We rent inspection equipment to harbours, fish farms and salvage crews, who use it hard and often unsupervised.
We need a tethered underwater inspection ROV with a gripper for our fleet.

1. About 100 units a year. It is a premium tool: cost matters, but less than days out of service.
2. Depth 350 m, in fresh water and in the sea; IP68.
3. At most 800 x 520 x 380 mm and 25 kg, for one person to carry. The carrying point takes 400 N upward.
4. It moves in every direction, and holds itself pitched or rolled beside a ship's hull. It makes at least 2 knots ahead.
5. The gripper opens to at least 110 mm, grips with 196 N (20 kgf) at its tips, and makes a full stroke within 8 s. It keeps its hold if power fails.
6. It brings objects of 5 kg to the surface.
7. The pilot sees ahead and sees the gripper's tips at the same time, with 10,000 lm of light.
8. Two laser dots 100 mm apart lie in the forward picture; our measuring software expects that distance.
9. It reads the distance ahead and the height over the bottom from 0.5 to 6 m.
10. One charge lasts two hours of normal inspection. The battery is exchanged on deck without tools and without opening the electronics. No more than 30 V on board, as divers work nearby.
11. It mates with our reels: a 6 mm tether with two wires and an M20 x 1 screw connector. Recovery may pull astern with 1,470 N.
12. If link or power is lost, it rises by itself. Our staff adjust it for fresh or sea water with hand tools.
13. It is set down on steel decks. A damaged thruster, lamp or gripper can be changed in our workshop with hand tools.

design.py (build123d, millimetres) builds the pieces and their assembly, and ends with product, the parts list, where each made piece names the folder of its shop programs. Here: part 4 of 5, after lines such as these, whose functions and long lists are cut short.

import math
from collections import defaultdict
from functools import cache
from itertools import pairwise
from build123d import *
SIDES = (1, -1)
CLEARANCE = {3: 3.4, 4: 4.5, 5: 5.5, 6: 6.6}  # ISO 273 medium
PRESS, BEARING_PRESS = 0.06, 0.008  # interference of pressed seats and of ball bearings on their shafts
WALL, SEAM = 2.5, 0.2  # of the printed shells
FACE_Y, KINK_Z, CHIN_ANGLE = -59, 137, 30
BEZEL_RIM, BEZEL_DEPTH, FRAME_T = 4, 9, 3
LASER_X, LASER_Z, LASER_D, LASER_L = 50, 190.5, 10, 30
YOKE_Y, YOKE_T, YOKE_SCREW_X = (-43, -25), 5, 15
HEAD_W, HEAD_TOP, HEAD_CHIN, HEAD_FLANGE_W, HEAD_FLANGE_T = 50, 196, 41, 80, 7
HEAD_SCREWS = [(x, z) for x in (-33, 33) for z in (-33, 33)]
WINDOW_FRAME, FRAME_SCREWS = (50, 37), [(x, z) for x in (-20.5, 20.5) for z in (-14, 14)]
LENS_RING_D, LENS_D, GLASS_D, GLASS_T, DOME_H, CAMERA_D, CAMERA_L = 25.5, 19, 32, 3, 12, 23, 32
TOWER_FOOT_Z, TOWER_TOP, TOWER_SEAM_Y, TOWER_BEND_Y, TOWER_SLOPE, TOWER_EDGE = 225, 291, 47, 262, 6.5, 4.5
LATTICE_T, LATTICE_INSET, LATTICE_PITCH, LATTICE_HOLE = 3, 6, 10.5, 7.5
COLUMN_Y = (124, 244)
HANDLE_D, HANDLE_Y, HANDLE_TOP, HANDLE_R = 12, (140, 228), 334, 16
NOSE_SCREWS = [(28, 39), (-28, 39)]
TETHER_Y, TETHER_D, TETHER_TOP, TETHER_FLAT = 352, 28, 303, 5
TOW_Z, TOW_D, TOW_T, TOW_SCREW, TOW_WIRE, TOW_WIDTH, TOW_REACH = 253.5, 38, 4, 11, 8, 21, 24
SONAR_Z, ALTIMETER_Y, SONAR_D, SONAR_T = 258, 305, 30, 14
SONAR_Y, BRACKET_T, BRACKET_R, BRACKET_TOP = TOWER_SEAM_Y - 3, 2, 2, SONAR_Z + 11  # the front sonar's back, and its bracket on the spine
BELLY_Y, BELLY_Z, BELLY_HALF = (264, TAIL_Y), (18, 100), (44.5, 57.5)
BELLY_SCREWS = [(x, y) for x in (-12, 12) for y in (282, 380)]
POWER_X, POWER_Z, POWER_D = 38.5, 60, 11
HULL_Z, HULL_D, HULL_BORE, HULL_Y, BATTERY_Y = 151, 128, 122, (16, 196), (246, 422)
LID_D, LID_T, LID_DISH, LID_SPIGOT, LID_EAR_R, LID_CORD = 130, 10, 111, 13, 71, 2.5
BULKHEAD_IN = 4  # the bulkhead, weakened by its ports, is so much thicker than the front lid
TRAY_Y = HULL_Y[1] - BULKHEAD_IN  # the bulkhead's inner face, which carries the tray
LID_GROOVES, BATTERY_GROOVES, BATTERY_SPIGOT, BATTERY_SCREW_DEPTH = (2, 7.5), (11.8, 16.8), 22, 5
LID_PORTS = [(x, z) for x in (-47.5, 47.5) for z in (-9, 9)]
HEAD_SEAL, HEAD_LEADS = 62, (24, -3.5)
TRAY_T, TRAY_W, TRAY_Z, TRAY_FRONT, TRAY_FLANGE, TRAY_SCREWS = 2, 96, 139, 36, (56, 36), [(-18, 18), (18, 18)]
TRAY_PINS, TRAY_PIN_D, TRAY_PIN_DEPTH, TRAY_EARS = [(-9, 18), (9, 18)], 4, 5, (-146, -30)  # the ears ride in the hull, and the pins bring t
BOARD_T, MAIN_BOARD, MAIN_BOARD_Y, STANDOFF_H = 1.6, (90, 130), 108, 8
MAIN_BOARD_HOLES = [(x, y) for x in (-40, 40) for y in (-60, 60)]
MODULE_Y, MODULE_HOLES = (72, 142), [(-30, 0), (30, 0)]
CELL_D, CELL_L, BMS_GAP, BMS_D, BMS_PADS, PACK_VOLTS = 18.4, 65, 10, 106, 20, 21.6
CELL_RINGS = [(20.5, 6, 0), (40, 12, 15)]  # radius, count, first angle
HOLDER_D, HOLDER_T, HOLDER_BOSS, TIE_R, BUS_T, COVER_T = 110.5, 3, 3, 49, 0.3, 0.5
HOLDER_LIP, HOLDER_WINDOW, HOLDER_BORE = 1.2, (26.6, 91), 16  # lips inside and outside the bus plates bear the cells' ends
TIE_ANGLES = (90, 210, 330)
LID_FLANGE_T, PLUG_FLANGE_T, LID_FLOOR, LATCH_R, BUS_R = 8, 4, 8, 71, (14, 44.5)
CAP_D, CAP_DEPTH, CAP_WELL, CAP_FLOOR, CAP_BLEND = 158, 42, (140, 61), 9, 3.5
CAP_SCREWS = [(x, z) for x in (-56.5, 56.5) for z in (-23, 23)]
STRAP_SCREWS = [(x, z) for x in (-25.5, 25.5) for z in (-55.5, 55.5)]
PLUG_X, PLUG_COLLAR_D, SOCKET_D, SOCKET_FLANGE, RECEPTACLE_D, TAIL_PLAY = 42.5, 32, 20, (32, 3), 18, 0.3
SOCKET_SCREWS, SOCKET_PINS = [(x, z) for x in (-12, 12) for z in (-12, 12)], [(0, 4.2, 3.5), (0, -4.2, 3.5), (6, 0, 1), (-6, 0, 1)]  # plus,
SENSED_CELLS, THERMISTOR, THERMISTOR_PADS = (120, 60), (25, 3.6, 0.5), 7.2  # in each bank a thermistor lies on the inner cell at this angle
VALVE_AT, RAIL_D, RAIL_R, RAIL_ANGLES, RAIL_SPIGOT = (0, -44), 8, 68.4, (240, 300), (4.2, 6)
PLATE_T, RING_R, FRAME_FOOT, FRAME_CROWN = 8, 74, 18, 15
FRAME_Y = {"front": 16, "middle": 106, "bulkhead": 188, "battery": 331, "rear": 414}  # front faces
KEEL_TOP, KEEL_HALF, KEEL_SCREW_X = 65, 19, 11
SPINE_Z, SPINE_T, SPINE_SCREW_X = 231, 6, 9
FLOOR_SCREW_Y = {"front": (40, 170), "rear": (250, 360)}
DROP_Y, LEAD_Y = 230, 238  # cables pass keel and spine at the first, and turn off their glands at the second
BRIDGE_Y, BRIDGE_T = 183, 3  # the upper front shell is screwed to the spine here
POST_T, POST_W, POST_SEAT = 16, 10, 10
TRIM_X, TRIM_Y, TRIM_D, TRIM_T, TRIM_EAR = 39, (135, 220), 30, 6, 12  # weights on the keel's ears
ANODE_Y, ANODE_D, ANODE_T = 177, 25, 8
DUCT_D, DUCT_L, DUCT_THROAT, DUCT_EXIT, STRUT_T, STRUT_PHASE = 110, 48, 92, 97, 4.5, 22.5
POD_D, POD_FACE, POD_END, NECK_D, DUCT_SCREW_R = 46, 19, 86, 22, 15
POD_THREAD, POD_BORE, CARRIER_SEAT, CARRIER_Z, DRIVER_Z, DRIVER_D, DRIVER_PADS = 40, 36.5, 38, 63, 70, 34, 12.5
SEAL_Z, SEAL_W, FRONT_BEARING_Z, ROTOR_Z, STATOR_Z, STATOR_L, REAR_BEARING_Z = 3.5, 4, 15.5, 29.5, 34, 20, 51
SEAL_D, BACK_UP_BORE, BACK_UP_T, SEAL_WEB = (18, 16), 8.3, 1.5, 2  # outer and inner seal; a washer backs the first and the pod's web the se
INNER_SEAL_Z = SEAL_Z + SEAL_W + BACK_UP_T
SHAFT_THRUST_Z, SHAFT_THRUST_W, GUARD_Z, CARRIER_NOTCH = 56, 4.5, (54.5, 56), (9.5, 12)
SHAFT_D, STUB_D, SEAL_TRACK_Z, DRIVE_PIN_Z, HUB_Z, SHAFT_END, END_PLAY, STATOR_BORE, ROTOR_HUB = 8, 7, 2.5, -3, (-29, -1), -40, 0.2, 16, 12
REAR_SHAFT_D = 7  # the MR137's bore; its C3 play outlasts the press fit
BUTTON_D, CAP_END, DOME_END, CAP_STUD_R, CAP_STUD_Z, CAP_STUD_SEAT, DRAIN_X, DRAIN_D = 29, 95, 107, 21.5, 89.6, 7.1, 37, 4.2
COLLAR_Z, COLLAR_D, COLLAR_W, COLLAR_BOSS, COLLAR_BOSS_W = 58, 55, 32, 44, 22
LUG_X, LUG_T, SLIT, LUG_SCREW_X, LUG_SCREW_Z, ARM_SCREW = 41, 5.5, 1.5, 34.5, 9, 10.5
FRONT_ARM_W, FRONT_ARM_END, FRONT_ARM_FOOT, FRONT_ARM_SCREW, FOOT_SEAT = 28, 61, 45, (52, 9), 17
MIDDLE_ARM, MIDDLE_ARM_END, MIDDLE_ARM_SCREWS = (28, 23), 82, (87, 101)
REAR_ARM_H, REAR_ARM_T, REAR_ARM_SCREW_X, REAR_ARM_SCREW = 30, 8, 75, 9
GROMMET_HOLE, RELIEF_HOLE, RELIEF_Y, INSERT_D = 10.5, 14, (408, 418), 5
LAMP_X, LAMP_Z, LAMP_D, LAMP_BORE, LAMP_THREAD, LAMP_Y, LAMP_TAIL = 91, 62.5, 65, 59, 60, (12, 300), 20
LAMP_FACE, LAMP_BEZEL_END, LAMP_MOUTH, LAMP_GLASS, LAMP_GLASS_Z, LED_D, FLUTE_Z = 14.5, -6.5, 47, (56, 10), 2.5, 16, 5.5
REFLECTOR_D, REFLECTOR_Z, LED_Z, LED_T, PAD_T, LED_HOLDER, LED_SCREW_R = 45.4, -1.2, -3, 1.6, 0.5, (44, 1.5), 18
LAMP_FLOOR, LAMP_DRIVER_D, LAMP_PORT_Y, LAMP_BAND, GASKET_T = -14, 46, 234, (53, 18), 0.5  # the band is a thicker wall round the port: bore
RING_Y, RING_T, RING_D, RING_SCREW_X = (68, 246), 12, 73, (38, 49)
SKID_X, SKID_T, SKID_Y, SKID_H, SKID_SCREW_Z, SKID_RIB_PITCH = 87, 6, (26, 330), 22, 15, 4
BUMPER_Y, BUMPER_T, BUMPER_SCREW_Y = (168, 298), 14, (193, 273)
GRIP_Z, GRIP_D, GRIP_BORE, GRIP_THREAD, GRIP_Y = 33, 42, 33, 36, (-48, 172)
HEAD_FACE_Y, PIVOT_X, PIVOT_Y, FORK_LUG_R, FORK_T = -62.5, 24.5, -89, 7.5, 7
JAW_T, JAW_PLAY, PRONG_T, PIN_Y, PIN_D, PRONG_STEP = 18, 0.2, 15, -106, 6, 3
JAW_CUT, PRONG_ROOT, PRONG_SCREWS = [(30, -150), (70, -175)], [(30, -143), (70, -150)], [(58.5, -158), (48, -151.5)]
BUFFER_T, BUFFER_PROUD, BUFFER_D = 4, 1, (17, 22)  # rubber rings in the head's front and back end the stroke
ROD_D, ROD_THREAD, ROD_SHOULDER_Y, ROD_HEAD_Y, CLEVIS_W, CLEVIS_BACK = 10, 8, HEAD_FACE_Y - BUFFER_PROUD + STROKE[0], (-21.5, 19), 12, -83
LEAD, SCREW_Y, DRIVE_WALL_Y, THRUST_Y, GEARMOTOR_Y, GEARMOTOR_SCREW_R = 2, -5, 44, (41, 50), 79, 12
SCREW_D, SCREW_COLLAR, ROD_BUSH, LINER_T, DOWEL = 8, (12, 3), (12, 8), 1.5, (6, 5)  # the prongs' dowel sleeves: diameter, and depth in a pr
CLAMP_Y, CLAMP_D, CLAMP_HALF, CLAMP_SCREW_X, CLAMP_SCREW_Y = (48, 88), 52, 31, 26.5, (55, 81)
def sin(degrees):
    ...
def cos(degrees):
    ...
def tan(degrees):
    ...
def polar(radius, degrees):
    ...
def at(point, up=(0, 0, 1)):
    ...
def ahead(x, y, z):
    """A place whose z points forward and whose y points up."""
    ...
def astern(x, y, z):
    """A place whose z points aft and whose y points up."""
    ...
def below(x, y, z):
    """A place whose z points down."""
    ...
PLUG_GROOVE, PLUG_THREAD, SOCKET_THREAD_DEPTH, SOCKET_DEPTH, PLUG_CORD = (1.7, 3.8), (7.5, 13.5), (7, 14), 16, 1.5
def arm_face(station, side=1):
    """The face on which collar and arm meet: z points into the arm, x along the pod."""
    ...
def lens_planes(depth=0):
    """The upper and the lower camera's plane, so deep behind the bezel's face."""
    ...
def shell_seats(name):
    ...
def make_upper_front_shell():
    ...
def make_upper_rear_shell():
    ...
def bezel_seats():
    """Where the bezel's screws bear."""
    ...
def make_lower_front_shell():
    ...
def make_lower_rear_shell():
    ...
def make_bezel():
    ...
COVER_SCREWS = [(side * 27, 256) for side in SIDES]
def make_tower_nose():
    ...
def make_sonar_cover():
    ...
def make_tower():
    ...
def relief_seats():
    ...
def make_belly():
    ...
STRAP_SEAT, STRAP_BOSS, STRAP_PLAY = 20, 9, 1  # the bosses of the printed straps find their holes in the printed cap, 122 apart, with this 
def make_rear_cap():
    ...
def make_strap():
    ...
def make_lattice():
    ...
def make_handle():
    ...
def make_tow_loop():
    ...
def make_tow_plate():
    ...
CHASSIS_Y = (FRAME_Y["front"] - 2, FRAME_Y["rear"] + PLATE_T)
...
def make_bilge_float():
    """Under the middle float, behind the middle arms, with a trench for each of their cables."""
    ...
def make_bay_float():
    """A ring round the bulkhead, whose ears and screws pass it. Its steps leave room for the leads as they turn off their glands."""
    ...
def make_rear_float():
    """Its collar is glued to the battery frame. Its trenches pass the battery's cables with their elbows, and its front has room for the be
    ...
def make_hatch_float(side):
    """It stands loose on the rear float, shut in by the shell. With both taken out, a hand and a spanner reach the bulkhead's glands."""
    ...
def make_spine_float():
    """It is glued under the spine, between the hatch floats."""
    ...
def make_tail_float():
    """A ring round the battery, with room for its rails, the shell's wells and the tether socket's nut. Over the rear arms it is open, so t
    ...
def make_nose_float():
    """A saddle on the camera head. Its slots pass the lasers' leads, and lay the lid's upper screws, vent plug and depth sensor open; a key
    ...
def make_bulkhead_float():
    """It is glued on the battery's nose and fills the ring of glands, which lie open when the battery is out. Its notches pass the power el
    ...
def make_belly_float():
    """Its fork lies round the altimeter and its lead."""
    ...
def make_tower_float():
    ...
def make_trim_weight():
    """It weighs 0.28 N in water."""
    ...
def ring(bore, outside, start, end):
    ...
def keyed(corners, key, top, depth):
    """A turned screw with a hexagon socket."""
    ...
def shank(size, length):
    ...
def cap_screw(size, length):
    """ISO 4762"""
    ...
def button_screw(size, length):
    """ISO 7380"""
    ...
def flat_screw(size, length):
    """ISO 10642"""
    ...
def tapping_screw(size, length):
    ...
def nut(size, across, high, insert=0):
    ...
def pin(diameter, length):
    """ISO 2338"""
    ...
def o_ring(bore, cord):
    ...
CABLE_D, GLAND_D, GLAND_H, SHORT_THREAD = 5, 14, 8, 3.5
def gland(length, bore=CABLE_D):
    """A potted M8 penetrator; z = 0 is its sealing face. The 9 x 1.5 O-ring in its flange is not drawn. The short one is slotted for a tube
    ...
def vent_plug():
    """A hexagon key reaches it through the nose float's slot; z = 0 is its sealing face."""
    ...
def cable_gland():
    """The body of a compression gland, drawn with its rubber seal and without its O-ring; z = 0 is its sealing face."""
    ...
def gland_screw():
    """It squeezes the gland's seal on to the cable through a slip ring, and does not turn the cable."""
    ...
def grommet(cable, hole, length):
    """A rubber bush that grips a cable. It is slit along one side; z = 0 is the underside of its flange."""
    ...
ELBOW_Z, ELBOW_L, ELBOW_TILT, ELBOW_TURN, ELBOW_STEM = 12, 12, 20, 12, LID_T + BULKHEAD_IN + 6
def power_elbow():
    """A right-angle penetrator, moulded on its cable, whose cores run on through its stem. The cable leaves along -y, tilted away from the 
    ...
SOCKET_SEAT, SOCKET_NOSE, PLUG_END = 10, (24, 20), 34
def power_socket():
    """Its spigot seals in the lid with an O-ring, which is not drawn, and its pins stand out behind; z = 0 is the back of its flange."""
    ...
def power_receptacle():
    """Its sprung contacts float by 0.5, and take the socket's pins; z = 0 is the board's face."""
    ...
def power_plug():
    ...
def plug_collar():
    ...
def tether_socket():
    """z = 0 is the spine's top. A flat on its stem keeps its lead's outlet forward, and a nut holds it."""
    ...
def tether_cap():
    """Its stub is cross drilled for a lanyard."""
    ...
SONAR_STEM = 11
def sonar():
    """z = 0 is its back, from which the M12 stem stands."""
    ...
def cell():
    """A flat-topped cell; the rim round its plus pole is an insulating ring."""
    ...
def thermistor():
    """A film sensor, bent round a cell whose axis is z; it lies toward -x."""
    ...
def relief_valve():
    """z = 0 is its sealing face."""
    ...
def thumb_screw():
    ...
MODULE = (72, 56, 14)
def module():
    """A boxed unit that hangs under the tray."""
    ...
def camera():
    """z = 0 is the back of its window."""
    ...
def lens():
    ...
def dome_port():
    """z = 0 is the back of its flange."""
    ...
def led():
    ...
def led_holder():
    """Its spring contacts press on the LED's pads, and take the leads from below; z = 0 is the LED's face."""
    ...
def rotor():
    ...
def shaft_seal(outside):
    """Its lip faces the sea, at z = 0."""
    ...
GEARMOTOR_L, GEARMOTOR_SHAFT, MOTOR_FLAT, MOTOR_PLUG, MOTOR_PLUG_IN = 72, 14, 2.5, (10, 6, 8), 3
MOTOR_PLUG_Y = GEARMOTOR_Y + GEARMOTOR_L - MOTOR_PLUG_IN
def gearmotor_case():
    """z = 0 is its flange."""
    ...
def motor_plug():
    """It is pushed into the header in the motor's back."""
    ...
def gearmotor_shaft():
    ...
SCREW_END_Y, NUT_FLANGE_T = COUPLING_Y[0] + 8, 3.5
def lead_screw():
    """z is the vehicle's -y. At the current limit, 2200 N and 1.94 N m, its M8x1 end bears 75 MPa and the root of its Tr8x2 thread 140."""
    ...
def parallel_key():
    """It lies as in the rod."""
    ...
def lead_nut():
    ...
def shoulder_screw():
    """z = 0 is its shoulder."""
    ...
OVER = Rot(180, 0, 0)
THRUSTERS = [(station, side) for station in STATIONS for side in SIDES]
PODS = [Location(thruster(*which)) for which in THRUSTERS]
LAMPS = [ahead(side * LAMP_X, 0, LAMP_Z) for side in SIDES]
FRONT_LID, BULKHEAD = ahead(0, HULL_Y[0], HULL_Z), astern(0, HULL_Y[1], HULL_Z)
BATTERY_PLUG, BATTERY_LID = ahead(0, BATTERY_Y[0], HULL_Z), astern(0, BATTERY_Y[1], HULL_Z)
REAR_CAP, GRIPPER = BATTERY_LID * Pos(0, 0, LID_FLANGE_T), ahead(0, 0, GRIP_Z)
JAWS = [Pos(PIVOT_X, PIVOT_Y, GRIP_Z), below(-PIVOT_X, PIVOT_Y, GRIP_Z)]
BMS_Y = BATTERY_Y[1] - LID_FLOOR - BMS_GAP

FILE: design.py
BANK_Y = [BMS_Y - BOARD_T - HOLDER_BOSS - k * (CELL_L + 2 * HOLDER_BOSS) for k in (0, 1)]  # rear faces of the two banks
KEEL_Z, SPINE_TOP, BOARD_Z, SPACER_L = KEEL_TOP - PLATE_T, SPINE_Z + SPINE_T, TRAY_Z + STANDOFF_H, 2
LAMP_PLUG_Y, LAMP_PLUG_L = 252, 22
SIGNAL_PORTS = [k for k in PORTS if abs(k) != POWER_PORT]


def on(parents, *places):
    """Each place on each parent; a number is a height on the parent's z."""
    return [parent * (Pos(0, 0, p) if isinstance(p, (int, float)) else p if isinstance(p, Location) else Pos(*p)) for parent in parents for p in places]


def plug_ring(face, way):
    return face + way * sum(PLUG_GROOVE) / 2


def cell_group(angle):
    """Which of a bank's three parallel groups lies at an angle."""
    return int((angle - TIE_ANGLES[0]) % 360 // 120)


def copy_places():
    collars = [pod * Pos(0, 0, COLLAR_Z) * (OVER if Plane(pod).y_dir.Z < 0 else Pos()) for pod in PODS]
    ducts = [pod * Rot(0, 0, side * STRUT_PHASE) for pod, (_, side) in zip(PODS, THRUSTERS)]
    caps = [pod * Rot(0, 0, -90 if station == "front" else 180 * (Plane(pod).y_dir.Z < 0)) for pod, (station, _) in zip(PODS[:4], THRUSTERS)]
    arms = {which: Pos(arm_face(*which).origin) for which in THRUSTERS}
    rings = [ahead(LAMP_X, y + RING_T, LAMP_Z) for y in RING_Y] + [astern(-LAMP_X, y, LAMP_Z) for y in RING_Y]
    tubes, tails = ([astern(side * LAMP_X, y, LAMP_Z) for side in SIDES] for y in LAMP_Y)
    banks = [astern(0, y - CELL_L, HULL_Z) for y in BANK_Y]
    sockets = on([REAR_CAP], *((side * PLUG_X, 0) for side in SIDES))
    windows = [Location(plane) for plane in lens_planes(HEAD_DEPTH)]
    sonars = [ahead(0, SONAR_Y, SONAR_Z), below(0, ALTIMETER_Y, BELLY_Z[0] + SONAR_T - 2)]
    ties, lattice = [polar(TIE_R, angle) for angle in TIE_ANGLES], TOWER_TOP - LATTICE_T
    tow, head, tail = astern(0, CHASSIS_Y[1], TOW_Z), ahead(0, GRIP_Y[0], GRIP_Z), astern(0, GRIP_Y[1], GRIP_Z)
    outward = lambda side, x, y, z: Location(Plane((side * x, y, z), x_dir=(0, side, 0), z_dir=(side, 0, 0)))
    bulkhead_port = lambda k: astern(port(k)[0], HULL_Y[1] + LID_T, HULL_Z + port(k)[1])
    glands = [*map(bulkhead_port, SIGNAL_PORTS), tail * Pos(0, 0, GRIP_TAIL_T)]
    elbows = [bulkhead_port(side * POWER_PORT) * Rot(0, 0, -side * ELBOW_TURN) for side in SIDES]
    lid_port = lambda k: FRONT_LID * Pos(*LID_PORTS[k], LID_T)
    whole = ["Upper front shell", "Upper rear shell", "Lower front shell", "Lower rear shell", "Bezel", "Tower", "Tower nose", "Sonar cover", "Belly", "Camera head", "Laser yoke", "Tower float", "Bilge float", "Nose float", "Spine float",
             *(f"{hand} {name} float" for hand in ("Right", "Left") for name in ("wing", "hatch")), *(f"{name.capitalize()} float" for name in FLOAT_STEPS)]
    return {
        **{name: [Pos()] for name in whole},
        **{f"{name.capitalize()} frame": [ahead(0, y + PLATE_T, HULL_Z)] for name, y in FRAME_Y.items()},
        "Bulkhead float": on([BATTERY_PLUG], PLUG_FLANGE_T),
        "Belly float": [Pos(0, 0, BELLY_Z[0] + WALL)],
        "Trim weight": [below(x, y, KEEL_Z) for x, y in TRIM_SCREWS],
        "Trim screw": [below(x, y, KEEL_Z - TRIM_T) for x, y in TRIM_SCREWS],
        "Anode": [below(x, y, KEEL_Z) for x, y in ANODE_SCREWS],
        "Anode screw": [below(x, y, KEEL_Z - ANODE_T) for x, y in ANODE_SCREWS],
        "Strain relief": relief_seats(),
        "Keel": [Pos(0, 0, KEEL_Z)],
        "Spine": [Pos(0, 0, SPINE_Z)],
        "Keel screw": [below(x, y, KEEL_Z) for x, y in frame_screws(KEEL_SCREW_X)],
        "Spine screw": [Pos(x, y, SPINE_TOP) for x, y in frame_screws(SPINE_SCREW_X)[2:-2]],
        "Post screw": [Pos(x, y, SPINE_TOP + POST_SEAT) for x, y in POST_SCREWS[:2]],
        "Toe screw": [Pos(x, y, SPINE_TOP + POST_SEAT) for x, y in POST_SCREWS[2:]],
        "Floor screw": [Pos(0, y, KEEL_TOP + 7) for ys in FLOOR_SCREW_Y.values() for y in ys],
        "Shell screw": on(shell_seats("front") + shell_seats("rear"), 3),
        "Bezel screw": bezel_seats(),
        "Belly screw": [below(x, y, KEEL_Z - 4) for x, y in BELLY_SCREWS],
        "Lattice": [Pos(0, 0, lattice)],
        "Lattice screw": [Pos(0, y, TOWER_TOP) for y in COLUMN_Y],
        "Nose screw": [Pos(x, y, TOWER_TOP) for x, y in NOSE_SCREWS] + [astern(x, TOWER_SEAM_Y - SEAM, z) for x, z in COVER_SCREWS],
        "Handle": [Pos(0, sum(HANDLE_Y) / 2, TOWER_TOP) * Rot(0, 0, 90)],
        "Handle screw": [below(0, y, lattice) for y in HANDLE_Y],
        "Tow post": [Pos(0, CHASSIS_Y[1], SPINE_TOP)],
        "Tow plate": [tow],
        "Tow loop": on([tow], 1),
        "Tow screw": on([tow], *((0, side * TOW_SCREW, TOW_T) for side in SIDES)),
        "Tether socket": [Pos(0, TETHER_Y, SPINE_TOP)],
        "Tether cap": [Pos(0, TETHER_Y, SPINE_TOP)],
        "Tether nut": [below(0, TETHER_Y, SPINE_Z)],
        "Bridge screw": [Pos(0, BRIDGE_Y, SPINE_TOP + BRIDGE_T)],
        "Sonar": sonars,
        "Sonar nut": [place * Pos(0, 0, -wall) * OVER for place, wall in zip(sonars, (BRACKET_T, WALL))],
        "Sonar bracket": [Pos(0, SONAR_Y + BRACKET_T, SPINE_TOP)],
        "Bracket screw": [Pos(x, y, SPINE_TOP + BRACKET_T) for x, y in frame_screws(SPINE_SCREW_X)[:2]],
        "Laser": [ahead(side * LASER_X, FACE_Y + BEZEL_RIM + LASER_L, LASER_Z) for side in SIDES],
        "Yoke screw": [Pos(x, y, HEAD_TOP + YOKE_T) for x, y in YOKE_SCREWS],
        "Laser screw": [Pos(side * LASER_X, sum(YOKE_Y) / 2, LASER_Z + LASER_D / 2 + 5) for side in SIDES],

        "Hull": [astern(0, HULL_Y[0], HULL_Z)],
        "Front lid": [FRONT_LID],
        "Bulkhead": [BULKHEAD],
        "Lid ring": on([FRONT_LID, BULKHEAD], *(-depth - LID_GROOVE_W / 2 for depth in LID_GROOVES)) + on([BATTERY_PLUG, BATTERY_LID], *(-depth - LID_GROOVE_W / 2 for depth in BATTERY_GROOVES)),
        "Lid screw": on([FRONT_LID, BULKHEAD], *((x, y, LID_T) for x, y in lid_ears())),
        "Penetrator": [lid_port(1), lid_port(3), *on(tubes, radial(LAMP_PORT_R, 90, LAMP_PORT_Y - LAMP_Y[0]))],
        "Cable gland": glands,
        "Gland screw": glands,
        "Power elbow": elbows,
        "Elbow nut": on(elbows, Pos(0, 0, -LID_T - BULKHEAD_IN) * OVER),
        "Depth sensor": [lid_port(0)],
        "Vent plug": [lid_port(2)],
        "Head ring": on([FRONT_LID], LID_T - HEAD_GROOVE[2] / 2),
        "Head screw": on([FRONT_LID], *((x, y, LID_T + HEAD_FLANGE_T) for x, y in HEAD_SCREWS)),
        "Camera": on(windows, -GLASS_T - 0.3),
        "Lens": on(windows, -GLASS_T - 0.3),
        "Window ring": on(windows, -GLASS_T - GLASS_GROOVE[2] / 2),
        "Window": on(windows, -GLASS_T),
        "Window frame": windows,
        "Window screw": on(windows, *((x, y, FRAME_T) for x, y in FRAME_SCREWS)),
        "Tray": [Pos(0, TRAY_Y, TRAY_Z)],
        "Tray screw": [ahead(x, TRAY_Y - TRAY_T, HULL_Z + z) for x, z in TRAY_SCREWS],
        "Tray pin": [ahead(x, TRAY_Y + TRAY_PIN_DEPTH, HULL_Z + z) for x, z in TRAY_PINS],
        "Standoff": [Pos(x, MAIN_BOARD_Y + y, TRAY_Z) for x, y in MAIN_BOARD_HOLES],
        "Main board": [Pos(0, MAIN_BOARD_Y, BOARD_Z)],
        "Board screw": [Pos(x, MAIN_BOARD_Y + y, BOARD_Z + BOARD_T) for x, y in MAIN_BOARD_HOLES],
        "Video computer": [Pos(0, MODULE_Y[0], TRAY_Z)],
        "Tether modem": [Pos(0, MODULE_Y[1], TRAY_Z)],
        "Module screw": [Pos(x, TRAY_Y + y, TRAY_Z + TRAY_T) for x, y in TRAY_MODULE_HOLES],

        "Battery tube": [astern(0, BATTERY_Y[0], HULL_Z)],
        "Battery plug": [BATTERY_PLUG],
        "Battery lid": [BATTERY_LID],
        "Tube screw": on([BATTERY_PLUG, BATTERY_LID], *(radial(HULL_D / 2, angle, -BATTERY_SCREW_DEPTH) for angle in BATTERY_SCREW_ANGLES)),
        "Tie rod": on([BATTERY_LID], *((x, y, 6 - LID_FLOOR) for x, y in ties)),
        "Tie spacer": on([ahead(0, BMS_Y + BMS_GAP, HULL_Z)], *ties),
        "Tie nut": on([ahead(0, BANK_Y[1] - CELL_L - HOLDER_BOSS, HULL_Z)], *ties),
        "Battery board": [astern(0, BMS_Y - BOARD_T, HULL_Z)],
        "Cell holder": [place for y, bank in zip(BANK_Y, banks) for place in (astern(0, y - CELL_L, HULL_Z), ahead(0, y, HULL_Z))],
        "Cell": on(banks, *(Pos(*centre, CELL_L) * OVER if cell_group(angle) == 1 else Pos(*centre) for centre, angle in cell_places())),
        "End bus": [banks[k] * Pos(0, 0, z) * Rot(0, 0, TIE_ANGLES[group]) for k, z, group in END_BUSES],
        "Link bus": [banks[k] * Pos(0, 0, z) * Rot(0, 0, TIE_ANGLES[group]) for k, z, group in LINK_BUSES],
        "Thermistor": [bank * Rot(0, 0, angle) * Pos(CELL_RINGS[0][0], 0, CELL_L / 2) for bank, angle in zip(banks, SENSED_CELLS)],
        "Bus cover": on(banks[:1], CELL_L + BUS_T),
        "Relief valve": on([REAR_CAP], VALVE_AT),
        "Battery rail": on([astern(0, FRAME_Y["battery"] + PLATE_T, HULL_Z)], *(polar(RAIL_R, angle) for angle in RAIL_ANGLES)),
        "Power socket": sockets,
        "Socket screw": on(sockets, *((x, y, SOCKET_FLANGE[1]) for x, y in SOCKET_SCREWS)),
        "Power receptacle": on(sockets, BMS_Y - BATTERY_Y[1] - LID_FLANGE_T),
        "Power plug": sockets,
        "Plug collar": sockets,
        "Rear cap": [REAR_CAP],
        "Cap screw": on([REAR_CAP], *((x, y, CAP_FLOOR - 4) for x, y in CAP_SCREWS)),
        "Strap": [REAR_CAP],
        "Strap screw": on([REAR_CAP], *((x, y, STRAP_SEAT) for x, y in STRAP_SCREWS)),
        "Latch screw": on([REAR_CAP], *((0, side * LATCH_R) for side in SIDES)),

        "Pod": PODS,
        "Shaft seal": on(PODS, INNER_SEAL_Z),
        "Backing washer": on(PODS, SEAL_Z + SEAL_W),
        "Outer seal": on(PODS, SEAL_Z),
        "Front bearing outer": on(PODS, FRONT_BEARING_Z),
        "Front bearing inner": on(PODS, FRONT_BEARING_Z),
        "Rear bearing outer": on(PODS, REAR_BEARING_Z),
        "Rear bearing inner": on(PODS, REAR_BEARING_Z),
        "Shaft thrust seat": on(PODS, SHAFT_THRUST_Z + SHAFT_THRUST_W / 2),
        "Shaft thrust runner": on(PODS, SHAFT_THRUST_Z - END_PLAY),
        "Propeller shaft": PODS,
        "Rotor": PODS,
        "Stator": on(PODS, STATOR_Z),
        "Stator carrier": PODS,
        "Motor driver": on(PODS, DRIVER_Z),
        "Driver screw": on(PODS, DRIVER_Z + BOARD_T),
        "Pod ring": on(PODS, plug_ring(POD_END, -1)),
        "Pod cap": caps,
        "Cap stud": on(caps, radial(CAP_STUD_R, 270, CAP_STUD_Z)),
        "Pod button": on(PODS[:4], CAP_END - 2.5),
        "Pod dome": PODS[4:],
        "Short penetrator": on(PODS, radial(POD_PORT_R, 180, COLLAR_Z)),
        "Duct": ducts,
        "Duct skirt": ducts,
        "Duct screw": on(ducts, *(below(x, y, DUCT_SCREW_SEAT) for x, y in DUCT_SCREWS)),
        "Drive pin": on(PODS, radial(6, 180, DRIVE_PIN_Z) * OVER),
        "Right propeller": PODS[0::2],
        "Left propeller": PODS[1::2],
        "Propeller washer": on(PODS, below(0, 0, HUB_Z[0])),
        "Propeller nut": on(PODS, below(0, 0, HUB_Z[0] - 1.6)),
        "Collar": collars,
        "Collar screw": on(collars, *(at((LUG_SCREW_X, LUG_T + SLIT / 2, side * LUG_SCREW_Z), (0, 1, 0)) for side in SIDES)),
        "Arm screw": [arms[which] * place for which in THRUSTERS for place in arm_screws(*which)],
        "Grommet": [astern(x, FRAME_Y["front"] + PLATE_T, HULL_Z + z) for x, z in (front_arm_holes(side)[2] for side in SIDES)]
        + [Location(arm_face(station, side).offset(length)) for station, length in (("middle", arm_face("middle").origin.X - MIDDLE_ARM_END), ("rear", REAR_ARM_T)) for side in SIDES],
        "Front arm": [Location(arm_face("front", side)) for side in SIDES],
        "Foot screw": [ahead(x, FRAME_Y["front"] - FOOT_SEAT, HULL_Z + z) for side in SIDES for x, z in front_arm_holes(side)[:2]],
        "Right middle arm": [arms["middle", 1]],
        "Left middle arm": [arms["middle", -1]],
        "Ear screw": [Pos(side * x, FRAME_Y["middle"] + PLATE_T / 2, HULL_Z + MIDDLE_EAR + MIDDLE_EAR_T) for side in SIDES for x in MIDDLE_ARM_SCREWS],
        "Right rear arm": [arms["rear", 1]],
        "Left rear arm": [arms["rear", -1]],
        "Rear arm screw": [astern(x, CHASSIS_Y[1], HULL_Z + z) for side in SIDES for x, z in rear_arm_holes(side)],

        "Lamp head": LAMPS,
        "Thermal pad": on(LAMPS, LED_Z - LED_T - PAD_T),
        "LED": on(LAMPS, LED_Z),
        "LED holder": on(LAMPS, LED_Z),
        "Holder screw": on(LAMPS, *((side * LED_SCREW_R, 0, LED_Z + LED_HOLDER[1]) for side in SIDES)),
        "Reflector": LAMPS,
        "Glass gasket": on(LAMPS, LAMP_GLASS_Z - GASKET_T),
        "Glass ring": on(LAMPS, LAMP_GLASS_Z - (GASKET_T + LAMP_GROOVE[2]) / 2),
        "Lamp glass": on(LAMPS, LAMP_GLASS_Z),
        "Lamp bezel": LAMPS,
        "Driver spacer": on(LAMPS, Pos(0, 0, LAMP_FLOOR) * OVER),
        "Driver pad": on(LAMPS, Pos(0, 0, LAMP_FLOOR + 0.3) * OVER),
        "Lamp driver": on(LAMPS, Pos(0, 0, LAMP_FLOOR - SPACER_L) * OVER),
        "Lamp screw": on(LAMPS, Pos(0, 0, LAMP_FLOOR - SPACER_L - BOARD_T) * OVER),
        "Lamp tube": tubes,
        "Lamp plug": [astern(side * LAMP_X, LAMP_PLUG_Y, LAMP_Z) for side in SIDES],
        "Lamp tail": tails,
        "Tube ring": on(tubes, plug_ring(0, 1), plug_ring(LAMP_L, -1)),
        "Lamp ring": rings,
        "Hanger screw": [below(x, y, KEEL_Z - RING_LUGS[0]) for x, y in RING_SCREWS[0::2]],
        "Ring screw": [below(x, y, KEEL_Z - sum(RING_LUGS) - SLIT) for x, y in RING_SCREWS[1::2]],
        "Skid": [outward(1, x, 0, 0) for x in (SKID_X, -SKID_X - SKID_T)],
        "Skid insert": [outward(side, SKID_X, y + RING_T / 2, SKID_SCREW_Z) * OVER for side in SIDES for y in RING_Y],
        "Skid screw": [outward(side, SKID_X - RING_LEG_T, y + RING_T / 2, SKID_SCREW_Z) * OVER for side in SIDES for y in RING_Y],
        "Bumper": [outward(side, SKID_X + SKID_T, BUMPER_MIDDLE, SKID_H / 2) for side in SIDES],
        "Bumper screw": [outward(side, SKID_X, y, SKID_H / 2) * OVER for side in SIDES for y in BUMPER_SCREW_Y],

        "Gripper head": [head],
        "Gripper tube": [astern(0, GRIP_Y[0], GRIP_Z)],
        "Gripper tail": [tail],
        "Gripper ring": on([head, tail], plug_ring(0, -1)),
        "Rod ring": on([head], *(z + 1.05 for z in ROD_GROOVES)),
        "Rod bush": on([head], HEAD_L - BUFFER_T + BUFFER_PROUD - ROD_BUSH[1]),
        "Front buffer": on([head], HEAD_L - BUFFER_T + BUFFER_PROUD),
        "Rear buffer": on([head], -PLUG_THREAD[1] - BUFFER_PROUD),
        "Drive housing": [GRIPPER],
        "Gearmotor": on([GRIPPER], -GEARMOTOR_Y),
        "Gearmotor shaft": on([GRIPPER], -GEARMOTOR_Y),
        "Gearmotor screw": on([GRIPPER], *((side * GEARMOTOR_SCREW_R, 0, -DRIVE_WALL_Y) for side in SIDES)),
        "Motor plug": [astern(0, MOTOR_PLUG_Y, GRIP_Z)],
        "Coupling": [GRIPPER],
        "Set screw": on([GRIPPER], *(radial(MOTOR_FLAT + 4, 90, -y) for y in SET_SCREW_Y)),
        "Cross pin": on([GRIPPER], radial(CROSS_PIN[1] / 2, 270, -CROSS_PIN_Y) * OVER),
        "Thrust seat": on([GRIPPER], -THRUST_Y[0] - 5, -THRUST_Y[1] - 2.5),
        "Thrust runner": on([GRIPPER], -THRUST_Y[0] - 2.5, -THRUST_Y[1] - 5),
        "Lead screw": [GRIPPER],
        "Lead nut": on([GRIPPER], -ROD_HEAD_Y[1]),
        "Nut screw": on([GRIPPER], *(below(side * NUT_SCREW_R, 0, -ROD_HEAD_Y[1] - NUT_FLANGE_T) for side in SIDES)),
        "Push rod": [GRIPPER],
        "Guide key": [GRIPPER],
        "Clevis": [Pos(0, PIN_Y, GRIP_Z)],
        "Clevis pin": [Pos(0, PIN_Y, GRIP_Z - FORK_HALF - CLEVIS_T)],
        "Clevis nut": [below(0, PIN_Y, GRIP_Z - FORK_HALF - CLEVIS_T)],
        "Right jaw": JAWS[:1],
        "Left jaw": JAWS[1:],
        "Jaw bush": on(JAWS, -JAW_T / 2),
        "Slot liner": JAWS,
        "Prong dowel": on(JAWS[1:], *((x, y, 0.5 - JAW_T / 2 - DOWEL[1]) for x, y in jaw_local(PRONG_SCREWS))),
        "Pivot screw": [Pos(side * PIVOT_X, PIVOT_Y, GRIP_Z - FORK_HALF) for side in SIDES],
        "Upper prong": on(JAWS[1:], -JAW_T / 2 - PRONG_T),
        "Lower prong": on(JAWS[1:], JAW_T / 2),
        "Prong screw": on(JAWS[1:], *(below(x, y, 5 - JAW_T / 2 - PRONG_T) for x, y in jaw_local(PRONG_SCREWS))),
        "Gripper saddle": [ahead(0, CLAMP_Y[1], GRIP_Z)],
        "Gripper strap": [ahead(0, CLAMP_Y[1], GRIP_Z)],
        "Saddle screw": [Pos(x, y, KEEL_TOP) for x, y in SADDLE_SCREWS],
        "Clamp screw": [below(x, y, GRIP_Z - CLAMP_LUG) for x, y in CLAMP_SCREWS],
    }


# Bank, height on it and first group of each bus plate; the six groups lie in series
END_BUSES = [(0, CELL_L, 0), (0, -BUS_T, 2), (1, CELL_L, 2), (1, -BUS_T, 0)]
LINK_BUSES = [(0, -BUS_T, 0), (0, CELL_L, 1), (1, -BUS_T, 1), (1, CELL_L, 0)]


# ---------------------------------------------------------------- cable runs
# Each unit comes with its lead sealed in and its far end bare. This end is threaded through grommets, floats and its gland in the bulkhead, and is crimped into its housing inside the hull.
# There the leads are 200 longer, so that the tray can be drawn out and unplugged; each is drawn as one thin wire from the bulkhead straight to its header

BEND, WIRE_D, BRAID_T, BOARD_TOP = 3.15, 2, 3, BOARD_Z + BOARD_T  # bends in diameters
HEADER_X, HEADER_Y, HEADER_PITCH, FRONT_HEADER_Y, FRONT_HEADERS = 36, 156, 13, 52, {"depth": -30, "left laser": -15, "right laser": 15}
MODULE_HEADERS = {"video": (-4, MAIN_BOARD_Y - 1), "modem": (4, MAIN_BOARD_Y + 1)}
LAMP_PADS = 15


def header_place(k):
    """Where the lead from a port is plugged into the main board."""
    return math.copysign(HEADER_X, k), HEADER_Y - HEADER_PITCH * (abs(k) - 1)


def cable(diameter, corners, finish="black rubber", place=Pos()):
    """A cable along straight runs, rounded at each corner."""
    points = [(place * Pos(*corner)).position for corner in corners]
    ways = [(b - a).normalized() for a, b in zip(points, points[1:])]
    stations = [(points[0], ways[0])]
    for corner, before, after in zip(points[1:], ways, ways[1:]):
        reach = BEND * diameter * tan(before.get_angle(after) / 2)
        stations += [(corner - before * reach, before), (corner + after * reach, after)]
    stations.append((points[-1], ways[-1]))
    kept = [s for s, following in zip(stations, stations[1:]) if (s[0] - following[0]).length > 0.5] + stations[-1:]
    return {"d": diameter, "finish": finish, "through": [["frame", [round(v, 2) for v in point], [round(v, 4) for v in way]] for point, way in kept]}

def wet_cables(side):
    """From the bulkhead to one side's thrusters, lamp and battery socket."""
    mirror = lambda corners: [(side * x, y, z) for x, y, z in corners]
    leave = lambda k: [(port(k)[0], y, HULL_Z + port(k)[1]) for y in (TRAY_Y, LEAD_Y)]
    enter = lambda station, inward: [tuple(arm_face(station).from_local_coords((0, 0, depth))) for depth in (inward, POD_PORT_R - SHORT_THREAD - COLLAR_BOSS)]
    (front_x, front_z), (rear_x, rear_z), (power_x, power_z) = FRONT_WAY, REAR_WAY, port(POWER_PORT)
    elbow = lambda reach: (power_x + reach * cos(ELBOW_TILT) * sin(ELBOW_TURN), HULL_Y[1] + LID_T + ELBOW_Z + reach * sin(ELBOW_TILT), HULL_Z + power_z - reach * cos(ELBOW_TILT) * cos(ELBOW_TURN))
    plug_y = BATTERY_Y[1] + LID_FLANGE_T + PLUG_END
    loop_y = plug_y + BEND * POWER_D + 0.2
    lamp_port = LAMP_Z + LAMP_PORT_R - LID_T
    runs = [
        (CABLE_D, [*leave(6), (front_x, LEAD_Y, front_z), *enter("front", 20.4)]),
        (CABLE_D, [*leave(4), (79, LEAD_Y, 137), *enter("middle", 69)]),
        (CABLE_D, [*leave(5), (rear_x, LEAD_Y, rear_z), (rear_x, 345, rear_z), *enter("rear", 25)]),
        (CABLE_D, [*leave(3), (LAMP_X, LAMP_PORT_Y, 123), (LAMP_X, LAMP_PORT_Y, lamp_port)]),
        (3, [(LAMP_X, LAMP_PORT_Y, lamp_port), (LAMP_X, LAMP_PORT_Y, LAMP_Z), (LAMP_X, LAMP_PLUG_Y, LAMP_Z)]),
        (3, [*((LAMP_X + x, y, LAMP_Z) for x, y in ((0, LAMP_PLUG_Y + LAMP_PLUG_L), (0, LAMP_Y[1] - 14), (20, LAMP_Y[1] - 14), (20, 150))),
             (LAMP_X, 100, LAMP_Z + LAMP_PADS), (LAMP_X, SPACER_L + BOARD_T - LAMP_FLOOR, LAMP_Z + LAMP_PADS)]),
        (POWER_D, [elbow(ELBOW_L), elbow(ELBOW_L + 24), (POWER_X, 277, 84), (POWER_X, 312, POWER_Z), (POWER_X, loop_y, POWER_Z), (PLUG_X, loop_y, HULL_Z), (PLUG_X, plug_y, HULL_Z)]),
        (3, [(LASER_X, FACE_Y + BEZEL_RIM + LASER_L, LASER_Z), (LASER_X, -15, LASER_Z), (LID_PORTS[3][0], -12, HULL_Z + LID_PORTS[3][1]), (LID_PORTS[3][0], 24, HULL_Z + LID_PORTS[3][1]),
             (FRONT_HEADERS["right laser"], FRONT_HEADER_Y, 164), (FRONT_HEADERS["right laser"], FRONT_HEADER_Y, BOARD_TOP)]),
    ]
    if side > 0:
        runs += [(CABLE_D, [*leave(1), (0, DROP_Y, GRIP_Z), (0, MOTOR_PLUG_Y + MOTOR_PLUG[2], GRIP_Z)]),
                 (4, [*leave(7), (5, DROP_Y, 244.5), (12, 254, 244.5), (0, 320, 244.5), (0, TETHER_Y - 10, 244.5)])]
    else:
        runs += [(3.5, [*leave(1), (5, DROP_Y, KEEL_Z - 4), (0, 256, KEEL_Z - 4), (0, ALTIMETER_Y, KEEL_Z - 4), (0, ALTIMETER_Y, BELLY_Z[0] + SONAR_T - 2 + SONAR_STEM)]),
                 (3.5, [*leave(7), (17.5, LEAD_Y, 233.8), (17.5, 122, 233.8), (17, 104, 241.5), (6, 86, 245), (0, 66, SONAR_Z), (0, SONAR_Y + SONAR_STEM, SONAR_Z)])]
    return [cable(diameter, mirror(corners)) for diameter, corners in runs]


def hull_wires():
    """Inside the hull, from each port, camera and module to its header."""
    wires = []
    for k in PORTS:
        (x, z), (pad_x, pad_y), power = port(k), header_place(k), abs(k) == POWER_PORT
        start = TRAY_Y - (ELBOW_STEM - LID_T - BULKHEAD_IN) * power
        y, level = start - (11.5 if power else 7), 155 + 3.5 * abs(k)
        climb = [(math.copysign(33, k), y, 128)] * (abs(k) == 1) + [(pad_x - math.copysign(4, k) * (abs(k) == 1), y, level)] * (abs(k) < 5)
        wires.append(cable(3.5 if power else WIRE_D, [(x, start, HULL_Z + z), (x, y, HULL_Z + z), *climb, (pad_x, pad_y, level), (pad_x, pad_y, BOARD_TOP)], "red rubber" if power else "black rubber"))
    video, under = MODULE_Y[0] - MODULE[1] / 2, TRAY_Z - MODULE[2] / 2
    upper, lower = (plane.offset(-GLASS_T - 0.3 - CAMERA_L) for plane in lens_planes(HEAD_DEPTH))
    low_z = HULL_Z + HEAD_LEADS[1]
    knee = lower.origin - lower.z_dir * ((low_z - lower.origin.Z) / sin(CHIN_ANGLE))
    (x, z), pad = LID_PORTS[0], FRONT_HEADERS["depth"]
    wires += [cable(3, [tuple(upper.origin), (0, 30, upper.origin.Z), (8, 33, under), (8, video, under)]),
              cable(3, [tuple(lower.origin), tuple(knee), (0, 22, low_z), (-8, 34, under), (-8, video, under)]),
              cable(WIRE_D, [(x, HULL_Y[0], HULL_Z + z), (x, 24, HULL_Z + z), (pad, 34, 158), (pad, FRONT_HEADER_Y, 158), (pad, FRONT_HEADER_Y, BOARD_TOP)])]
    for (x, y), centre in zip(MODULE_HEADERS.values(), MODULE_Y):
        wires.append(cable(1.5, [(x, centre + math.copysign(MODULE[1] / 2, y - centre), under), (x, y, under), (x, y, BOARD_Z)]))
    return [*wires, cable(3, [(20, centre + way * MODULE[1] / 2, under) for centre, way in zip(MODULE_Y, SIDES)], "blue rubber")]


def unit_wires():
    """Inside pods, lamps and battery."""
    wires = []
    for pod in PODS:
        wires += [cable(WIRE_D, [(SHORT_THREAD - POD_PORT_R, 0, COLLAR_Z), (-DRIVER_PADS + 0.6, 0, COLLAR_Z + 0.5), (-DRIVER_PADS, 0, DRIVER_Z)], place=pod),
                  *(cable(1.5, [(DRIVER_PADS, phase, STATOR_Z + STATOR_L), (DRIVER_PADS, phase, DRIVER_Z)], "red rubber", pod) for phase in (-1.7, 0, 1.7))]
    wires += [cable(1.6, [(x, LED_LEADS, LAMP_FLOOR - SPACER_L), (x, LED_LEADS, LED_SEAT)], f"{colour} rubber", lamp) for lamp in LAMPS for x, colour in ((0.9, "red"), (-0.9, "black"))]
    # The pack's plus, its minus and the link between its banks are flat copper braids of 16 mm2, 10 x 3 in their glass-silk sleeves, which bear the two fuses' 80 A
    pack, (first, third) = astern(0, 0, HULL_Z), (TIE_ANGLES[group] + 60 for group in (0, 2))
    front, board_y = BANK_Y[1] - CELL_L - HOLDER_LIP - BRAID_T / 2, BMS_Y - BOARD_T
    wires += [cable(BRAID_T, [(*polar(BMS_PADS, first), BANK_Y[0] + BUS_T), (*polar(BMS_PADS, first), board_y)], "red rubber", pack),
              cable(BRAID_T, [(*polar(BMS_PADS, third), BANK_Y[1] + BUS_T), (*polar(BMS_PADS, third), BANK_Y[0] - CELL_L - BUS_T)], "red rubber", pack),
              cable(BRAID_T, [(*polar(BMS_PADS + 6, first), front + HOLDER_LIP - BUS_T), (*polar(BUS_R[0], first), front), (*polar(-3, first), front), (*polar(-3, first), board_y)], place=pack)]
    for bank, z, group in (*LINK_BUSES, END_BUSES[1]):  # the cell monitor's taps
        face, way, angle = BANK_Y[bank] - CELL_L + max(z, 0), math.copysign(1, z), TIE_ANGLES[group] + 90 + 20 * bank
        start, lip = (*polar(BMS_PADS + 3, angle), face + way * (BUS_T + 0.6)), face + way * (HOLDER_LIP + 0.8)
        over = [(*polar(BUS_R[0], angle), lip), (*polar(5.5, angle), lip)] if lip < BANK_Y[0] else []
        wires.append(cable(1.2, [start, *over, (*polar(5.5, angle), board_y)], "white rubber", pack))
    for face, angle in zip(BANK_Y, SENSED_CELLS):  # the thermistors' leads
        tail, radius = face - (CELL_L - THERMISTOR[0]) / 2, CELL_RINGS[0][0] - CELL_D / 2 - 0.6
        wires.append(cable(1, [(*polar(radius, angle), tail), (*polar(radius, angle), tail + 3), (*polar(THERMISTOR_PADS, angle), tail + 12), (*polar(THERMISTOR_PADS, angle), board_y)], "yellow rubber", pack))
    return wires


if __name__ == "__main__":
    places = copy_places()

    def placed(name, shape):
        return [place * shape for place in places[name]]

    assembly = Compound(children=[
        *placed("Keel", make_keel()),  # Keel
        *placed("Spine", make_spine()),  # Spine
        *placed("Front frame", make_frame("front")),  # Front frame
        *placed("Middle frame", make_frame("middle")),  # Middle frame
        *placed("Bulkhead frame", make_frame("bulkhead")),  # Bulkhead frame
        *placed("Battery frame", make_frame("battery")),  # Battery frame
        *placed("Rear frame", make_frame("rear")),  # Rear frame
        *placed("Battery rail", make_battery_rail()),  # Battery rail
        *placed("Upper front shell", make_upper_front_shell()),  # Upper front shell
        *placed("Upper rear shell", make_upper_rear_shell()),  # Upper rear shell
        *placed("Lower front shell", make_lower_front_shell()),  # Lower front shell
        *placed("Lower rear shell", make_lower_rear_shell()),  # Lower rear shell
        *placed("Bezel", make_bezel()),  # Bezel
        *placed("Tower", make_tower()),  # Tower
        *placed("Tower nose", make_tower_nose()),  # Tower nose
        *placed("Sonar cover", make_sonar_cover()),  # Sonar cover
        *placed("Belly", make_belly()),  # Belly
        *placed("Lattice", make_lattice()),  # Lattice
        *placed("Handle", make_handle()),  # Handle
        *placed("Tow post", make_tow_post()),  # Tow post
        *placed("Tow plate", make_tow_plate()),  # Tow plate
        *placed("Tow loop", make_tow_loop()),  # Tow loop
        *placed("Keel screw", flat_screw(4, 16)),  # Keel screw
        *placed("Spine screw", cap_screw(4, 14)),  # Spine screw
        *placed("Post screw", cap_screw(4, 25)),  # Post screw
        *placed("Toe screw", cap_screw(4, 16)),  # Toe screw
        *placed("Floor screw", cap_screw(4, 14)),  # Floor screw
        *placed("Shell screw", cap_screw(4, 12)),  # Shell screw
        *placed("Bridge screw", cap_screw(4, 8)),  # Bridge screw
        *placed("Bezel screw", tapping_screw(3.5, 16)),  # Bezel screw
        *placed("Belly screw", cap_screw(4, 12)),  # Belly screw
        *placed("Lattice screw", button_screw(5, 60)),  # Lattice screw
        *placed("Nose screw", tapping_screw(2.9, 9.5)),  # Nose screw
        *placed("Handle screw", cap_screw(6, 16)),  # Handle screw
        *placed("Tow screw", flat_screw(4, 16)),  # Tow screw
        *placed("Tether socket", tether_socket()),  # Tether socket
        *placed("Tether cap", tether_cap()),  # Tether cap
        *placed("Tether nut", nut(12, 18, 6)),  # Tether nut
        *placed("Sonar", sonar()),  # Sonar
        *placed("Sonar nut", nut(12, 18, 6)),  # Sonar nut
        *placed("Sonar bracket", make_sonar_bracket()),  # Sonar bracket
        *placed("Bracket screw", cap_screw(4, 16)),  # Bracket screw
        *placed("Laser", pin(LASER_D, LASER_L)),  # Laser
        *placed("Laser yoke", make_laser_yoke()),  # Laser yoke
        *placed("Yoke screw", cap_screw(3, 10)),  # Yoke screw
        *placed("Laser screw", keyed([*shank(4, 5), (0, 0)], 2, 0, 1.6)),  # Laser screw
        *placed("Hull", make_hull()),  # Hull
        *placed("Front lid", make_front_lid()),  # Front lid
        *placed("Bulkhead", make_bulkhead()),  # Bulkhead
        *placed("Lid ring", o_ring(LID_GROOVE_D, LID_CORD)),  # Lid ring
        *placed("Lid screw", cap_screw(4, 16)),  # Lid screw
        *placed("Penetrator", gland(LID_T)),  # Penetrator
        *placed("Cable gland", cable_gland()),  # Cable gland
        *placed("Gland screw", gland_screw()),  # Gland screw
        *placed("Power elbow", power_elbow()),  # Power elbow
        *placed("Elbow nut", nut(POWER_THREAD, 19, 4)),  # Elbow nut
        *placed("Depth sensor", gland(LID_T, 0)),  # Depth sensor
        *placed("Vent plug", vent_plug()),  # Vent plug
        *placed("Camera head", make_camera_head()),  # Camera head
        *placed("Head ring", o_ring(HEAD_SEAL, 2)),  # Head ring
        *placed("Head screw", cap_screw(4, 12)),  # Head screw
        *placed("Camera", camera()),  # Camera
        *placed("Lens", lens()),  # Lens
        *placed("Window ring", o_ring(GLASS_GROOVE[0], 1.5)),  # Window ring
        *placed("Window", dome_port()),  # Window
        *placed("Window frame", make_window_frame()),  # Window frame
        *placed("Window screw", flat_screw(3, 8)),  # Window screw
        *placed("Tray", make_tray()),  # Tray
        *placed("Tray screw", cap_screw(3, 6)),  # Tray screw
        *placed("Tray pin", pin(TRAY_PIN_D, 12)),  # Tray pin
        *placed("Standoff", ring(3, STANDOFF_D, 0, STANDOFF_H)),  # Standoff
        *placed("Main board", make_main_board()),  # Main board
        *placed("Board screw", cap_screw(3, 6)),  # Board screw
        *placed("Video computer", module()),  # Video computer
        *placed("Tether modem", module()),  # Tether modem
        *placed("Module screw", button_screw(3, 6)),  # Module screw
        *placed("Battery tube", make_battery_tube()),  # Battery tube
        *placed("Battery plug", make_battery_plug()),  # Battery plug
        *placed("Battery lid", make_battery_lid()),  # Battery lid
        *placed("Tube screw", flat_screw(3, 8)),  # Tube screw
        *placed("Tie rod", ring(0, 4, -165, 0)),  # Tie rod
        *placed("Tie spacer", ring(4.2, 8, 0, BMS_GAP)),  # Tie spacer
        *placed("Tie nut", nut(4, 7, 3.2)),  # Tie nut
        *placed("Battery board", make_battery_board()),  # Battery board
        *placed("Cell holder", make_cell_holder()),  # Cell holder
        *placed("Cell", cell()),  # Cell
        *placed("End bus", make_bus(120)),  # End bus
        *placed("Link bus", make_bus(240)),  # Link bus
        *placed("Bus cover", make_bus_cover()),  # Bus cover
        *placed("Power socket", power_socket()),  # Power socket
        *placed("Socket screw", flat_screw(3, 8)),  # Socket screw
        *placed("Power receptacle", power_receptacle()),  # Power receptacle
        *placed("Thermistor", thermistor()),  # Thermistor
        *placed("Relief valve", relief_valve()),  # Relief valve
        *placed("Power plug", power_plug()),  # Power plug
        *placed("Plug collar", plug_collar()),  # Plug collar
        *placed("Rear cap", make_rear_cap()),  # Rear cap
        *placed("Cap screw", cap_screw(3, 10)),  # Cap screw
        *placed("Strap", make_strap()),  # Strap
        *placed("Strap screw", cap_screw(3, 25)),  # Strap screw
        *placed("Latch screw", thumb_screw()),  # Latch screw
        *placed("Pod", make_pod()),  # Pod
        *placed("Shaft seal", shaft_seal(SEAL_D[1])),  # Shaft seal
        *placed("Backing washer", make_backing_washer()),  # Backing washer
        *placed("Outer seal", shaft_seal(SEAL_D[0])),  # Outer seal
        *placed("Front bearing outer", ring(10.9, 16, 0, 5)),  # Front bearing outer
        *placed("Front bearing inner", ring(SHAFT_D, 10.6, 0, 5)),  # Front bearing inner
        *placed("Rear bearing outer", ring(10, 13, 0, 4)),  # Rear bearing outer
        *placed("Rear bearing inner", ring(REAR_SHAFT_D, 9.7, 0, 4)),  # Rear bearing inner
        *placed("Shaft thrust seat", ring(6.2, 12, 0, SHAFT_THRUST_W / 2)),  # Shaft thrust seat
        *placed("Shaft thrust runner", ring(6, 11.8, 0, SHAFT_THRUST_W / 2)),  # Shaft thrust runner
        *placed("Propeller shaft", make_prop_shaft()),  # Propeller shaft
        *placed("Rotor", rotor()),  # Rotor
        *placed("Stator", ring(STATOR_BORE, 28, 0, STATOR_L)),  # Stator
        *placed("Stator carrier", make_stator_carrier()),  # Stator carrier
        *placed("Motor driver", make_motor_driver()),  # Motor driver
        *placed("Driver screw", cap_screw(3, 6)),  # Driver screw
        *placed("Pod ring", o_ring(POD_THREAD - 1.5, PLUG_CORD)),  # Pod ring
        *placed("Pod cap", make_pod_cap()),  # Pod cap
        *placed("Cap stud", cap_screw(4, 6)),  # Cap stud
        *placed("Pod button", make_pod_button()),  # Pod button
        *placed("Pod dome", make_pod_dome()),  # Pod dome
        *placed("Short penetrator", gland(SHORT_THREAD)),  # Short penetrator
        *placed("Duct", make_duct()),  # Duct
        *placed("Duct skirt", make_duct_skirt()),  # Duct skirt
        *placed("Duct screw", cap_screw(3, 10)),  # Duct screw
        *placed("Drive pin", pin(2, 12)),  # Drive pin
        *placed("Right propeller", make_propeller(1)),  # Right propeller
        *placed("Left propeller", make_propeller(-1)),  # Left propeller
        *placed("Propeller washer", ring(6.4, 12, 0, 1.6)),  # Propeller washer
        *placed("Propeller nut", nut(6, 10, 5, 2)),  # Propeller nut
        *placed("Collar", make_collar()),  # Collar
        *placed("Collar screw", button_screw(4, 20)),  # Collar screw
        *placed("Arm screw", cap_screw(4, 16)),  # Arm screw
        *placed("Front arm", make_front_arm()),  # Front arm
        *placed("Foot screw", cap_screw(4, 25)),  # Foot screw
        *placed("Right middle arm", make_middle_arm(1)),  # Right middle arm
        *placed("Left middle arm", make_middle_arm(-1)),  # Left middle arm
        *placed("Ear screw", cap_screw(4, 25)),  # Ear screw
        *placed("Right rear arm", make_rear_arm(1)),  # Right rear arm
        *placed("Left rear arm", make_rear_arm(-1)),  # Left rear arm
        *placed("Rear arm screw", flat_screw(4, 16)),  # Rear arm screw
        *placed("Grommet", grommet(CABLE_D, GROMMET_HOLE, PLATE_T)),  # Grommet
        *placed("Strain relief", grommet(POWER_D, RELIEF_HOLE, RELIEF_Y[1] - RELIEF_Y[0])),  # Strain relief
        *placed("Lamp head", make_lamp_head()),  # Lamp head
        *placed("Thermal pad", ring(0, 27, 0, PAD_T)),  # Thermal pad
        *placed("LED", led()),  # LED
        *placed("LED holder", led_holder()),  # LED holder
        *placed("Holder screw", flat_screw(3, 8)),  # Holder screw
        *placed("Reflector", make_reflector()),  # Reflector
        *placed("Glass gasket", ring(REFLECTOR_D + 0.2, LAMP_GROOVE[0] - 0.1, 0, GASKET_T + 0.1)),  # Glass gasket
        *placed("Glass ring", o_ring(LAMP_GROOVE[0], 2)),  # Glass ring
        *placed("Lamp glass", ring(0, LAMP_GLASS[0], 0, LAMP_GLASS[1])),  # Lamp glass
        *placed("Lamp bezel", make_lamp_bezel()),  # Lamp bezel
        *placed("Driver spacer", ring(3.2, 6, 0, SPACER_L)),  # Driver spacer
        *placed("Driver pad", ring(6.5, 28, 0, SPACER_L + 0.3)),  # Driver pad
        *placed("Lamp driver", make_lamp_driver()),  # Lamp driver
        *placed("Lamp screw", cap_screw(3, 8)),  # Lamp screw
        *placed("Lamp tube", make_lamp_tube()),  # Lamp tube
        *placed("Lamp plug", ring(0, 9, 0, LAMP_PLUG_L)),  # Lamp plug
        *placed("Lamp tail", make_lamp_tail()),  # Lamp tail
        *placed("Tube ring", o_ring(LAMP_THREAD - 1.5, PLUG_CORD)),  # Tube ring
        *placed("Lamp ring", make_lamp_ring()),  # Lamp ring
        *placed("Hanger screw", button_screw(4, 12)),  # Hanger screw
        *placed("Ring screw", button_screw(4, 20)),  # Ring screw
        *placed("Skid", make_skid()),  # Skid
        *placed("Skid insert", ring(4, INSERT_D, -SKID_T, 0)),  # Skid insert
        *placed("Skid screw", button_screw(4, 10)),  # Skid screw
        *placed("Bumper", make_bumper()),  # Bumper
        *placed("Bumper screw", button_screw(4, 14)),  # Bumper screw
        *placed("Gripper head", make_gripper_head()),  # Gripper head
        *placed("Gripper tube", make_gripper_tube()),  # Gripper tube
        *placed("Gripper tail", make_gripper_tail()),  # Gripper tail
        *placed("Gripper ring", o_ring(GRIP_THREAD - 1.5, PLUG_CORD)),  # Gripper ring
        *placed("Rod ring", o_ring(ROD_D, PLUG_CORD)),  # Rod ring
        *placed("Rod bush", ring(ROD_D + 0.02, ROD_BUSH[0], 0, ROD_BUSH[1])),  # Rod bush
        *placed("Front buffer", ring(ROD_D + 0.2, BUFFER_D[0], 0, BUFFER_T)),  # Front buffer
        *placed("Rear buffer", ring(ROD_D + 2, BUFFER_D[1], 0, BUFFER_T)),  # Rear buffer
        *placed("Drive housing", make_drive_housing()),  # Drive housing
        *placed("Gearmotor", gearmotor_case()),  # Gearmotor
        *placed("Gearmotor shaft", gearmotor_shaft()),  # Gearmotor shaft
        *placed("Gearmotor screw", cap_screw(3, 40)),  # Gearmotor screw
        *placed("Motor plug", motor_plug()),  # Motor plug
        *placed("Coupling", make_coupling()),  # Coupling
        *placed("Set screw", keyed([*shank(4, 4), (0, 0)], 2, 0, 1.6)),  # Set screw
        *placed("Thrust seat", ring(8.2, 16, 0, 2.5)),  # Thrust seat
        *placed("Thrust runner", ring(8, 15.8, 0, 2.5)),  # Thrust runner
        *placed("Cross pin", pin(*CROSS_PIN)),  # Cross pin
        *placed("Lead screw", lead_screw()),  # Lead screw
        *placed("Lead nut", lead_nut()),  # Lead nut
        *placed("Nut screw", cap_screw(3, 10)),  # Nut screw
        *placed("Push rod", make_push_rod()),  # Push rod
        *placed("Guide key", parallel_key()),  # Guide key
        *placed("Clevis", make_clevis()),  # Clevis
        *placed("Clevis pin", shoulder_screw()),  # Clevis pin
        *placed("Clevis nut", nut(5, 8, 4.7, 1.5)),  # Clevis nut
        *placed("Right jaw", make_jaw(False)),  # Right jaw
        *placed("Left jaw", make_jaw(True)),  # Left jaw
        *placed("Jaw bush", ring(6.05, 8, 0, JAW_T)),  # Jaw bush
        *placed("Slot liner", make_slot_liner()),  # Slot liner
        *placed("Pivot screw", shoulder_screw()),  # Pivot screw
        *placed("Upper prong", make_prong(False)),  # Upper prong
        *placed("Lower prong", make_prong(True)),  # Lower prong
        *placed("Prong dowel", ring(4.6, DOWEL[0] + PRESS, 0, JAW_T + 2 * DOWEL[1] - 1)),  # Prong dowel
        *placed("Prong screw", cap_screw(4, 40)),  # Prong screw

        *placed("Gripper saddle", make_gripper_saddle()),  # Gripper saddle
        *placed("Gripper strap", make_gripper_strap()),  # Gripper strap
        *placed("Clamp screw", cap_screw(4, 20)),  # Clamp screw
        *placed("Saddle screw", flat_screw(4, 16)),  # Saddle screw
        *placed("Front float", make_front_float()),  # Front float
        *placed("Middle float", make_middle_float()),  # Middle float
        *placed("Rear float", make_rear_float()),  # Rear float
        *placed("Tail float", make_tail_float()),  # Tail float
        *placed("Tower float", make_tower_float()),  # Tower float
        *placed("Bilge float", make_bilge_float()),  # Bilge float
        *placed("Bay float", make_bay_float()),  # Bay float
        *placed("Bulkhead float", make_bulkhead_float()),  # Bulkhead float
        *placed("Belly float", make_belly_float()),  # Belly float
        *placed("Nose float", make_nose_float()),  # Nose float
        *placed("Right wing float", make_wing_float(1)),  # Right wing float
        *placed("Left wing float", make_wing_float(-1)),  # Left wing float
        *placed("Right hatch float", make_hatch_float(1)),  # Right hatch float
        *placed("Left hatch float", make_hatch_float(-1)),  # Left hatch float
        *placed("Spine float", make_spine_float()),  # Spine float
        *placed("Trim weight", make_trim_weight()),  # Trim weight
        *placed("Anode", ring(CLEARANCE[5], ANODE_D, 0, ANODE_T)),  # Anode
        *placed("Trim screw", cap_screw(5, 14)),  # Trim screw
        *placed("Anode screw", cap_screw(5, 16)),  # Anode screw
    ])

    def copies(name, numbers=None):
        return [f"{name}-{k}" for k in numbers or range(1, len(places[name]) + 1)]

    def share(name, k, of):
        """The k-th of so many equal shares of a piece's copy numbers."""
        each = len(places[name]) // of
        return range((k - 1) * each + 1, k * each + 1)

    def heading(name, number, way=(0, 0, 1)):
        place = places[name][number - 1]
        return [round(v, 5) for v in (place * Pos(*way)).position - place.position]

    def fit(name, numbers=None, travel=25, way=(0, 0, 1)):
        """Steps that bring copies in along a direction of their own; those that come the same way share a step."""
        steps = defaultdict(list)
        for k in numbers or range(1, len(places[name]) + 1):
            steps[tuple(heading(name, k, way))].append(f"{name}-{k}")
        return [{"put": names, "from": list(direction), "travel": travel} for direction, names in steps.items()]

    def put(names, direction, travel):
        return [{"put": names, "from": list(direction), "travel": travel}]

    def along(names, *path):
        """Brings copies in by the moves that would take them out, reversed."""
        return [{"put": names, "path": [[round(v, 3) for v in move] for move in path]}]

    def group(name, first, steps, direction, travel):
        """Builds a group on its first copies, and brings it in."""
        return [{"group": name, "steps": [{"put": first}, *steps]}, *put([f"@{name}"], direction, travel)]

    UP, DOWN, FORE, AFT, BACK = (0, 0, 1), (0, 0, -1), (0, -1, 0), (0, 1, 0), (0, 0, -1)
